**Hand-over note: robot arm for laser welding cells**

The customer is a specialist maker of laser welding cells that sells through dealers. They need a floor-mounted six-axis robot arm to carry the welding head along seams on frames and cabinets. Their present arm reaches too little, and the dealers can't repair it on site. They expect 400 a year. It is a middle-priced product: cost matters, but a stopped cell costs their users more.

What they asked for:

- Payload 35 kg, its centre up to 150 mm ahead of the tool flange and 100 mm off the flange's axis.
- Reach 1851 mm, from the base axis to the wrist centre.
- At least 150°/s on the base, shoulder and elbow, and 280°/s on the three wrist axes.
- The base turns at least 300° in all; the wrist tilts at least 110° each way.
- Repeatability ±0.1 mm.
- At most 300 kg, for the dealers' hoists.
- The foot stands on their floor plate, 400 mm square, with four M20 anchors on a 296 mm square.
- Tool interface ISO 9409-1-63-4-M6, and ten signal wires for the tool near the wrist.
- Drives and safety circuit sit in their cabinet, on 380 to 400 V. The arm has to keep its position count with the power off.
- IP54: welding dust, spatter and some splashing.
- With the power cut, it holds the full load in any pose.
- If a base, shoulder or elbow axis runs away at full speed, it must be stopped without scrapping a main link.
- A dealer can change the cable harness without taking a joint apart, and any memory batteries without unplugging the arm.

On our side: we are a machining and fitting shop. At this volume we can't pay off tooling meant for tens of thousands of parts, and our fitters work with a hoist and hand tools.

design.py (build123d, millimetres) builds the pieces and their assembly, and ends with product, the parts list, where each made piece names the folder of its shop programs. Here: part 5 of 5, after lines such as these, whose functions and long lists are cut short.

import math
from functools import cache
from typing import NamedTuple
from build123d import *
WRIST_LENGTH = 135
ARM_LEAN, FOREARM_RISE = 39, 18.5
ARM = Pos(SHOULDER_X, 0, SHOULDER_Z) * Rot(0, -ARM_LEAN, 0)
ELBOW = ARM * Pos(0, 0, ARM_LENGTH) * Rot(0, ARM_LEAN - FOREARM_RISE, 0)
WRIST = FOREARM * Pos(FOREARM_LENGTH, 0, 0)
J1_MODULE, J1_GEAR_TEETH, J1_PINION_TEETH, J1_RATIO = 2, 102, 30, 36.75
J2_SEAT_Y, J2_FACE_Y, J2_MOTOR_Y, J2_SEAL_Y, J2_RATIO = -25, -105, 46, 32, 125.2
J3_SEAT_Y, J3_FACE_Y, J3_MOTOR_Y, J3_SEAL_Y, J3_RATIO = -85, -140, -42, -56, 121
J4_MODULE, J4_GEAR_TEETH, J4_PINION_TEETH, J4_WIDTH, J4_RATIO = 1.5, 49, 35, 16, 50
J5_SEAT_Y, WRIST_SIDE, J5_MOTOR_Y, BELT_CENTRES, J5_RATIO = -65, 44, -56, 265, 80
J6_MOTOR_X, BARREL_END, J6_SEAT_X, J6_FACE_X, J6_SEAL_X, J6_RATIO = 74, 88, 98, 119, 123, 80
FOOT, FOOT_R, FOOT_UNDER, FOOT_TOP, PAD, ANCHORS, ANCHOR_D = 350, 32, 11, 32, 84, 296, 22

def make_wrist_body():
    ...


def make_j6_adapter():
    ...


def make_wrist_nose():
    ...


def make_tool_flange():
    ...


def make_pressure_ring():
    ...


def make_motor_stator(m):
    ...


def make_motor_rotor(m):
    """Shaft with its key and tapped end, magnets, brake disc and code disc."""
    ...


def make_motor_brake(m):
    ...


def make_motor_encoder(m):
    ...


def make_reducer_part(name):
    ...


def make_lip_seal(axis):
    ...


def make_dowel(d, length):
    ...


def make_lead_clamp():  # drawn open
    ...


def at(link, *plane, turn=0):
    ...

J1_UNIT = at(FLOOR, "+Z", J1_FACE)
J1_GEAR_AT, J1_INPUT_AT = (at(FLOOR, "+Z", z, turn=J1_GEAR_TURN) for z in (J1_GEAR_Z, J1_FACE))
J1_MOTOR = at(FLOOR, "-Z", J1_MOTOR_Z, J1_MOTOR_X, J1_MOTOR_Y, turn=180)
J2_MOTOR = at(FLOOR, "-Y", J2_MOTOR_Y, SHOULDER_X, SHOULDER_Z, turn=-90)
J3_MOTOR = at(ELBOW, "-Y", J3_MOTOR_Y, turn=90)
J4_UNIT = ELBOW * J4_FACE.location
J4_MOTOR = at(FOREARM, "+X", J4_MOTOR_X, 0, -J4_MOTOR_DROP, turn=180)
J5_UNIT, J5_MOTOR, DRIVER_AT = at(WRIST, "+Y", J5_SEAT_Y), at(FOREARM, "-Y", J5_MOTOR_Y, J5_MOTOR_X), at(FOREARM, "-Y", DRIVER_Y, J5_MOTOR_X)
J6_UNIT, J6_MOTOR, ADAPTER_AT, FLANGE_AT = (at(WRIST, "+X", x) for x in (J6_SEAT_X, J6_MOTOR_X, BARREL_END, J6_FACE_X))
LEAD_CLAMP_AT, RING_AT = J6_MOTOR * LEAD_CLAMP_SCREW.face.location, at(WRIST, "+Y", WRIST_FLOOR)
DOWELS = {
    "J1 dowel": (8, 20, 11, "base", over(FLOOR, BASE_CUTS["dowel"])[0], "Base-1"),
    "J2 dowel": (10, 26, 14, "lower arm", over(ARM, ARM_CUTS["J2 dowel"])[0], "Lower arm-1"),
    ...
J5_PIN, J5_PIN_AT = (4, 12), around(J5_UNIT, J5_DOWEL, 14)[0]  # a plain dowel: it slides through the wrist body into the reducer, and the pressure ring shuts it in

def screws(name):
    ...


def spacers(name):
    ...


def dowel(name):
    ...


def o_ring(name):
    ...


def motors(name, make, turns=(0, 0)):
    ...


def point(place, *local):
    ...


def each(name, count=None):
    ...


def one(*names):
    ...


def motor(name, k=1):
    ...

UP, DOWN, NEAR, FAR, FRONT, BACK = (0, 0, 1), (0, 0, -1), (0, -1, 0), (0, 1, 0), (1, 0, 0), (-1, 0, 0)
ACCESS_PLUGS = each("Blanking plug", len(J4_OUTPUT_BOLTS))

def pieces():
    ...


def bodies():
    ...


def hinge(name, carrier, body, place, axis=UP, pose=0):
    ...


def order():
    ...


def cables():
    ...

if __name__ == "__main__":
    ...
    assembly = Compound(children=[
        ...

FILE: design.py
        WRIST * make_wrist_body(),  # Wrist body-1
        RING_AT * make_pressure_ring(),  # Pressure ring-1
        LEAD_CLAMP_AT * make_lead_clamp(),  # Lead clamp-1
        ADAPTER_AT * make_j6_adapter(),  # J6 adapter-1
        J6_UNIT * make_reducer_part("J6 reducer case"),  # J6 reducer case-1
        J6_UNIT * make_reducer_part("J6 reducer output"),  # J6 reducer output-1
        J6_UNIT * make_reducer_part("J6 reducer input"),  # J6 reducer input-1
        ADAPTER_AT * make_wrist_nose(),  # Wrist nose-1
        at(WRIST, "+X", J6_SEAL_X) * make_lip_seal("J6"),  # J6 seal-1
        FLANGE_AT * make_tool_flange(),  # Tool flange-1
        *motors("Big motor", make_motor_stator),  # Big motor stator
        *motors("Big motor", make_motor_rotor),  # Big motor rotor
        *motors("Big motor", make_motor_brake),  # Big motor brake
        *motors("Big motor", make_motor_encoder, (180, -90)),  # Big motor encoder
        *motors("Elbow motor", make_motor_stator),  # Elbow motor stator
        *motors("Elbow motor", make_motor_rotor),  # Elbow motor rotor
        *motors("Elbow motor", make_motor_brake),  # Elbow motor brake
        *motors("Elbow motor", make_motor_encoder),  # Elbow motor encoder
        *motors("Small motor", make_motor_stator),  # Small motor stator
        *motors("Small motor", make_motor_rotor),  # Small motor rotor
        *motors("Small motor", make_motor_brake),  # Small motor brake
        *motors("Small motor", make_motor_encoder),  # Small motor encoder
        *motors("Wrist motor", make_motor_stator),  # Wrist motor stator
        *motors("Wrist motor", make_motor_rotor),  # Wrist motor rotor
        *motors("Wrist motor", make_motor_brake),  # Wrist motor brake
        *motors("Wrist motor", make_motor_encoder),  # Wrist motor encoder
        o_ring("J1 tube O-ring"),  # J1 tube O-ring-1
        o_ring("J1 carrier O-ring"),  # J1 carrier O-ring-1
        o_ring("J1 case O-ring"),  # J1 case O-ring-1
        o_ring("J1 motor O-ring"),  # J1 motor O-ring-1
        o_ring("J2 case O-ring"),  # J2 case O-ring-1
        o_ring("J2 motor O-ring"),  # J2 motor O-ring-1
        o_ring("J2 output O-ring"),  # J2 output O-ring-1
        o_ring("J3 output O-ring"),  # J3 output O-ring-1
        o_ring("J3 case O-ring"),  # J3 case O-ring-1
        o_ring("J3 motor O-ring"),  # J3 motor O-ring-1
        o_ring("J4 case O-ring"),  # J4 case O-ring-1
        o_ring("J4 motor O-ring"),  # J4 motor O-ring-1
        o_ring("J6 motor O-ring"),  # J6 motor O-ring-1
        o_ring("Side cap O-ring"),  # Side cap O-ring-1
        dowel("J1 dowel"),  # J1 dowel-1
        dowel("J2 dowel"),  # J2 dowel-1
        dowel("J3 dowel"),  # J3 dowel-1
        dowel("J4 dowel"),  # J4 dowel-1
        J5_PIN_AT * make_dowel(*J5_PIN),  # J5 dowel-1
        dowel("J6 dowel"),  # J6 dowel-1
        *spacers("Lid spacer"),  # Lid spacer
        *spacers("Hatch spacer"),  # Hatch spacer
        *spacers("Cap spacer"),  # Cap spacer
        *spacers("Rear spacer"),  # Rear spacer
        *spacers("Outlet spacer"),  # Outlet spacer
        *spacers("Near spacer"),  # Near spacer
        *spacers("Far spacer"),  # Far spacer
        *screws("J1 carrier screw"),  # J1 carrier screw
        *screws("J1 tube screw"),  # J1 tube screw
        *screws("Stop block screw"),  # Stop block screw
        *screws("Lug screw"),  # Lug screw
        *screws("Strap screw"),  # Strap screw
        *screws("Earth bolt"),  # Earth bolt
        *screws("Earth screw"),  # Earth screw
        *screws("Lid screw"),  # Lid screw
        *screws("Socket screw"),  # Socket screw
        *screws("Hatch screw"),  # Hatch screw
        *screws("Tray screw"),  # Tray screw
        *screws("Board screw"),  # Board screw
        *screws("J1 inlet plug"),  # J1 inlet plug
        *screws("J1 case screw"),  # J1 case screw
        *screws("J1 motor screw"),  # J1 motor screw
        *screws("J1 grease plug"),  # J1 grease plug
        *screws("J2 case screw"),  # J2 case screw
        *screws("J2 motor screw"),  # J2 motor screw
        *screws("J2 grease plug"),  # J2 grease plug
        *screws("Dog screw"),  # Dog screw
        *screws("Stop pad screw"),  # Stop pad screw
        *screws("J1 zero screw"),  # J1 zero screw
        *screws("J2 zero screw"),  # J2 zero screw
        *screws("Rim screw"),  # Rim screw
        *screws("Clamp screw"),  # Clamp screw
        *screws("J1 clamp screw"),  # J1 clamp screw
        *screws("Turret junction screw"),  # Turret junction screw
        *screws("J1 gear screw"),  # J1 gear screw
        *screws("J1 set screw"),  # J1 set screw
        *screws("J2 draw bolt"),  # J2 draw bolt
        *screws("J3 draw bolt"),  # J3 draw bolt
        *screws("J6 draw bolt"),  # J6 draw bolt
        *screws("J2 output screw"),  # J2 output screw
        *screws("J3 output screw"),  # J3 output screw
        *screws("Drift plug"),  # Drift plug
        *screws("Shoulder cap screw"),  # Shoulder cap screw
        *screws("Elbow cap screw"),  # Elbow cap screw
        *screws("Arm pin screw"),  # Arm pin screw
        *screws("Pin lock screw"),  # Pin lock screw
        *screws("Arm clamp screw"),  # Arm clamp screw
        *screws("Arm earth screw"),  # Arm earth screw
        *screws("Port cover screw"),  # Port cover screw
        *screws("Core plug"),  # Core plug
        *screws("Clip screw"),  # Clip screw
        *screws("Dress-pack screw"),  # Dress-pack screw
        *screws("J3 case screw"),  # J3 case screw
        *screws("J3 motor screw"),  # J3 motor screw
        *screws("J3 grease plug"),  # J3 grease plug
        *screws("Motor cap screw"),  # Motor cap screw
        *screws("Elbow pin screw"),  # Elbow pin screw
        *screws("J4 case screw"),  # J4 case screw
        *screws("Gear case screw"),  # Gear case screw
        *screws("J4 motor screw"),  # J4 motor screw
        *screws("J4 grease plug"),  # J4 grease plug
        *screws("Elbow junction screw"),  # Elbow junction screw
        *screws("Access plug"),  # Access plug
        *screws("Side cap screw"),  # Side cap screw
        *screws("Rear cover screw"),  # Rear cover screw
        *screws("J4 gear screw"),  # J4 gear screw
        *screws("J4 set screw"),  # J4 set screw
        *screws("J4 output screw"),  # J4 output screw
        *screws("J4 tube screw"),  # J4 tube screw
        *screws("J4 clamp screw"),  # J4 clamp screw
        *screws("J5 case screw"),  # J5 case screw
        *screws("Axle screw"),  # Axle screw
        *screws("Liner screw"),  # Liner screw
        *screws("J5 motor screw"),  # J5 motor screw
        *screws("Motor plate screw"),  # Motor plate screw
        *screws("Forearm junction screw"),  # Forearm junction screw
        *screws("Outlet screw"),  # Outlet screw
        *screws("Near cover screw"),  # Near cover screw
        *screws("Far cover screw"),  # Far cover screw
        *screws("J5 set screw"),  # J5 set screw
        *screws("Pulley screw"),  # Pulley screw
        *screws("J5 output screw"),  # J5 output screw
        *screws("Lead clamp screw"),  # Lead clamp screw
        *screws("J6 motor screw"),  # J6 motor screw
        *screws("J6 case screw"),  # J6 case screw
        *screws("Nose screw"),  # Nose screw
        *screws("Flange screw"),  # Flange screw
    ])

    product = {
        "name": "Six-axis industrial robot arm, 35 kg, 1851 mm",
        "yearly": 400,
        "pieces": pieces(),
        "bodies": bodies(),
        "joins": [*([f"{name}-1", host, "press"] for name, (*_, host) in DOWELS.items()),
                  *([*one(a, b), "press"] for a, b in (
                      ("J1 bearing inner", "J1 reducer input"), ("J4 bearing inner", "J4 gear"), ("J5 bearing inner", "Stub axle"),
                      ("J1 seal", "Turret"), ("J2 seal", "Turret"), ("J3 seal", "Elbow housing"),
                      ("J4 seal", "Gear case"), ("J6 seal", "Wrist nose"))),
                  *([sleeve, pin, "press"] for sleeve, pin in zip(each("Stop sleeve", 4), one("Stop block", "Shoulder stop pin", *each("Stop pin", 2)))),
                  *([pin, "Base-1", "press"] for pin in each("Stop dowel", 2)),
                  *([bush, f"{axis} cable tube-1", "press"] for axis in ("J1", "J4") for bush in each(f"{axis} guard bush", 2)),
                  *([stopper, "Forearm-1", "press"] for stopper in ACCESS_PLUGS),
                  *([standoff, "Battery tray-1", "press"] for standoff in each("Standoff", 4)),
                  *([part, "Battery board-1", "solder"] for part in [*each("Cell holder", 6), "Board plug-1"]),
                  *([cell, holder, "snap"] for cell, holder in zip(each("Backup cell", 6), each("Cell holder", 6)))],
        "joints": [hinge("J1", "base", "turret", J1_UNIT * Pos(0, 0, 40)),
                   hinge("J2", "turret", "lower arm", ARM * Pos(0, -50, 0), FAR, -ARM_LEAN),
                   hinge("J3", "lower arm", "elbow", ELBOW * Pos(0, -100, 0), FAR, ARM_LEAN - FOREARM_RISE),
                   hinge("J4", "elbow", "forearm", J4_UNIT), hinge("J5", "forearm", "wrist", WRIST, FAR), hinge("J6", "wrist", "flange", J6_UNIT * Pos(0, 0, 10)),
                   hinge("J1 centre gear", "turret", "J1 centre gear", J1_GEAR_AT), hinge("J1 rotor", "turret", "J1 rotor", J1_MOTOR, DOWN),
                   hinge("J2 rotor", "turret", "J2 rotor", J2_MOTOR, DOWN), hinge("J3 rotor", "elbow", "J3 rotor", J3_MOTOR, DOWN),
                   hinge("J4 input", "elbow", "J4 input", J4_UNIT), hinge("J4 rotor", "elbow", "J4 rotor", J4_MOTOR),
                   hinge("J5 input", "forearm", "J5 input", J5_UNIT), hinge("J5 rotor", "forearm", "J5 rotor", J5_MOTOR, DOWN), hinge("J6 rotor", "wrist", "J6 rotor", J6_MOTOR)],
        # The ratios are those of the reducers' catalogues for a motor that sits on the side of the case; at J1 and J3 it is the case that turns.
        "couples": [{"follows": "J1 centre gear", "drive": "J1", "ratio": -J1_RATIO, "between": one("J1 reducer input", "J1 reducer carrier"), "unit": True},
                    {"follows": "J1 rotor", "drive": "J1 centre gear", "ratio": -J1_GEAR_TEETH / J1_PINION_TEETH, "between": one("J1 pinion", "J1 centre gear")},
                    {"follows": "J2 rotor", "drive": "J2", "ratio": J2_RATIO, "between": one("J2 reducer input", "J2 reducer output"), "unit": True},
                    {"follows": "J3 rotor", "drive": "J3", "ratio": -J3_RATIO, "between": one("J3 reducer input", "J3 reducer output"), "unit": True},
                    {"follows": "J4 input", "drive": "J4", "ratio": -J4_RATIO, "between": one("J4 reducer input", "J4 reducer output"), "unit": True},
                    {"follows": "J4 rotor", "drive": "J4 input", "ratio": -J4_GEAR_TEETH / J4_PINION_TEETH, "between": one("J4 pinion", "J4 gear")},
                    {"follows": "J5 input", "drive": "J5", "ratio": -J5_RATIO, "between": one("J5 reducer input", "J5 reducer output"), "unit": True},
                    {"follows": "J5 rotor", "drive": "J5 input", "between": one("Motor pulley", "Driven pulley"), "belt": "Timing belt-1"},
                    {"follows": "J6 rotor", "drive": "J6", "ratio": -J6_RATIO, "between": one("J6 reducer input", "J6 reducer output"), "unit": True}],
        # Rated and peak: the lesser of what the motor gives through its gearing and what the reducer bears, on average and when it starts or stops.
        # The peaks are for light loads and short reaches. From the load's data the controller lowers each move's acceleration, so that the tilting moments
        # stay within what the reducers' bearings allow: 3920 Nm at J1, 580 Nm at J4, 156 Nm at J6. At rest, with 35 kg at full reach, 188 mm before the flange, they are 1830, 370 and 74 Nm.
        "drives": [{"joint": joint, "by": motor(name, k)[:2], "rated": rated, "peak": peak, "speed": speed, "brake": True} for joint, name, k, rated, peak, speed in (
            ("J1", "Big motor", 1, 980, 2450, 180), ("J2", "Big motor", 2, 1570, 4000, 180), ("J3", "Elbow motor", 1, 600, 1500, 238),
            ("J4", "Small motor", 1, 111, 281, 480), ("J5", "Small motor", 2, 111, 178, 330), ("J6", "Wrist motor", 1, 66, 120, 407))],
        "tools": [{"on": "Tool flange-1", "at": point(WRIST, WRIST_LENGTH, 0, 0), "payload_kg": 35}],
        # Supply: the breaker and fuses, the drives, the 24 V source and the two-channel stop circuit (stop button, door, enabling switch) are in the cabinet, on 3 x 380 V, 6 kVA.
        #   A stop takes the torque off all six drives and the 24 V off all six brakes, which close by their springs. The arm works behind a fence.
        # Motor rails, 3 x 400 V from drives 1 to 6, rated and peak: J1 and J2 7 and 18 A on 1.5 mm2 and two contacts a phase; J3 4.2 and 11 A on 1 mm2;
        #   J4 and J5 1.9 and 5.5 A, J6 1.1 and 2 A on 0.5 mm2.
        # Brake rail, 24 V 4.5 A, one output a brake: J1 and J2 1 A, J3 0.8 A, J4 and J5 0.5 A, J6 0.3 A; a pair in each motor's power lead.
        # Encoder rail, 5 V 0.2 A each from the drives, with an RS-485 pair; backup rail, 3.6 V 30 uA each from one cell, 220 ohms and a diode on the battery board.
        # Power and brakes: the power socket, power trunk, turret junction (J1, J2), elbow junction (J3, J4), forearm junction (J5, J6).
        # Encoders, backup and the user's ten 24 V 2 A wires: the signal socket and the signal trunk, by the same junctions.
        # Earth: from the power socket to its own screw in the base; by each motor's earth core to the link that carries it;
        #   from the turret junction by a 2.5 mm2 lead of its own to a screw on bare metal in the lower arm. The screens are joined in the junctions.
        "cables": cables(),
        "order": order(),
        "show": [{"move": {"J1": -50, "J2": 62, "J3": -8, "J5": 54}, "seconds": 1.4},
                 {"move": {"J1": 35, "J6": 85}, "seconds": 1.8, "steady": True},
                 {"move": {"J2": 80, "J3": -35, "J4": 60, "J5": 80, "J6": 200}, "seconds": 1.1},
                 {"move": {"J1": 20, "J2": 45, "J3": 5, "J4": -70, "J5": -55, "J6": -180}, "seconds": 1.2},
                 {"move": {"J1": 0, "J2": 0, "J3": 0, "J4": 0, "J5": 0, "J6": 0}, "seconds": 1.1}],
        "stands": False, "mounted": ["Base-1"],
        "spec": {"grams": 240000, "ip": 54, "volts": 400, "mates": [["Tool flange-1", "PCD 63"], ["Base-1", f"holes {ANCHORS}"]]},
    }
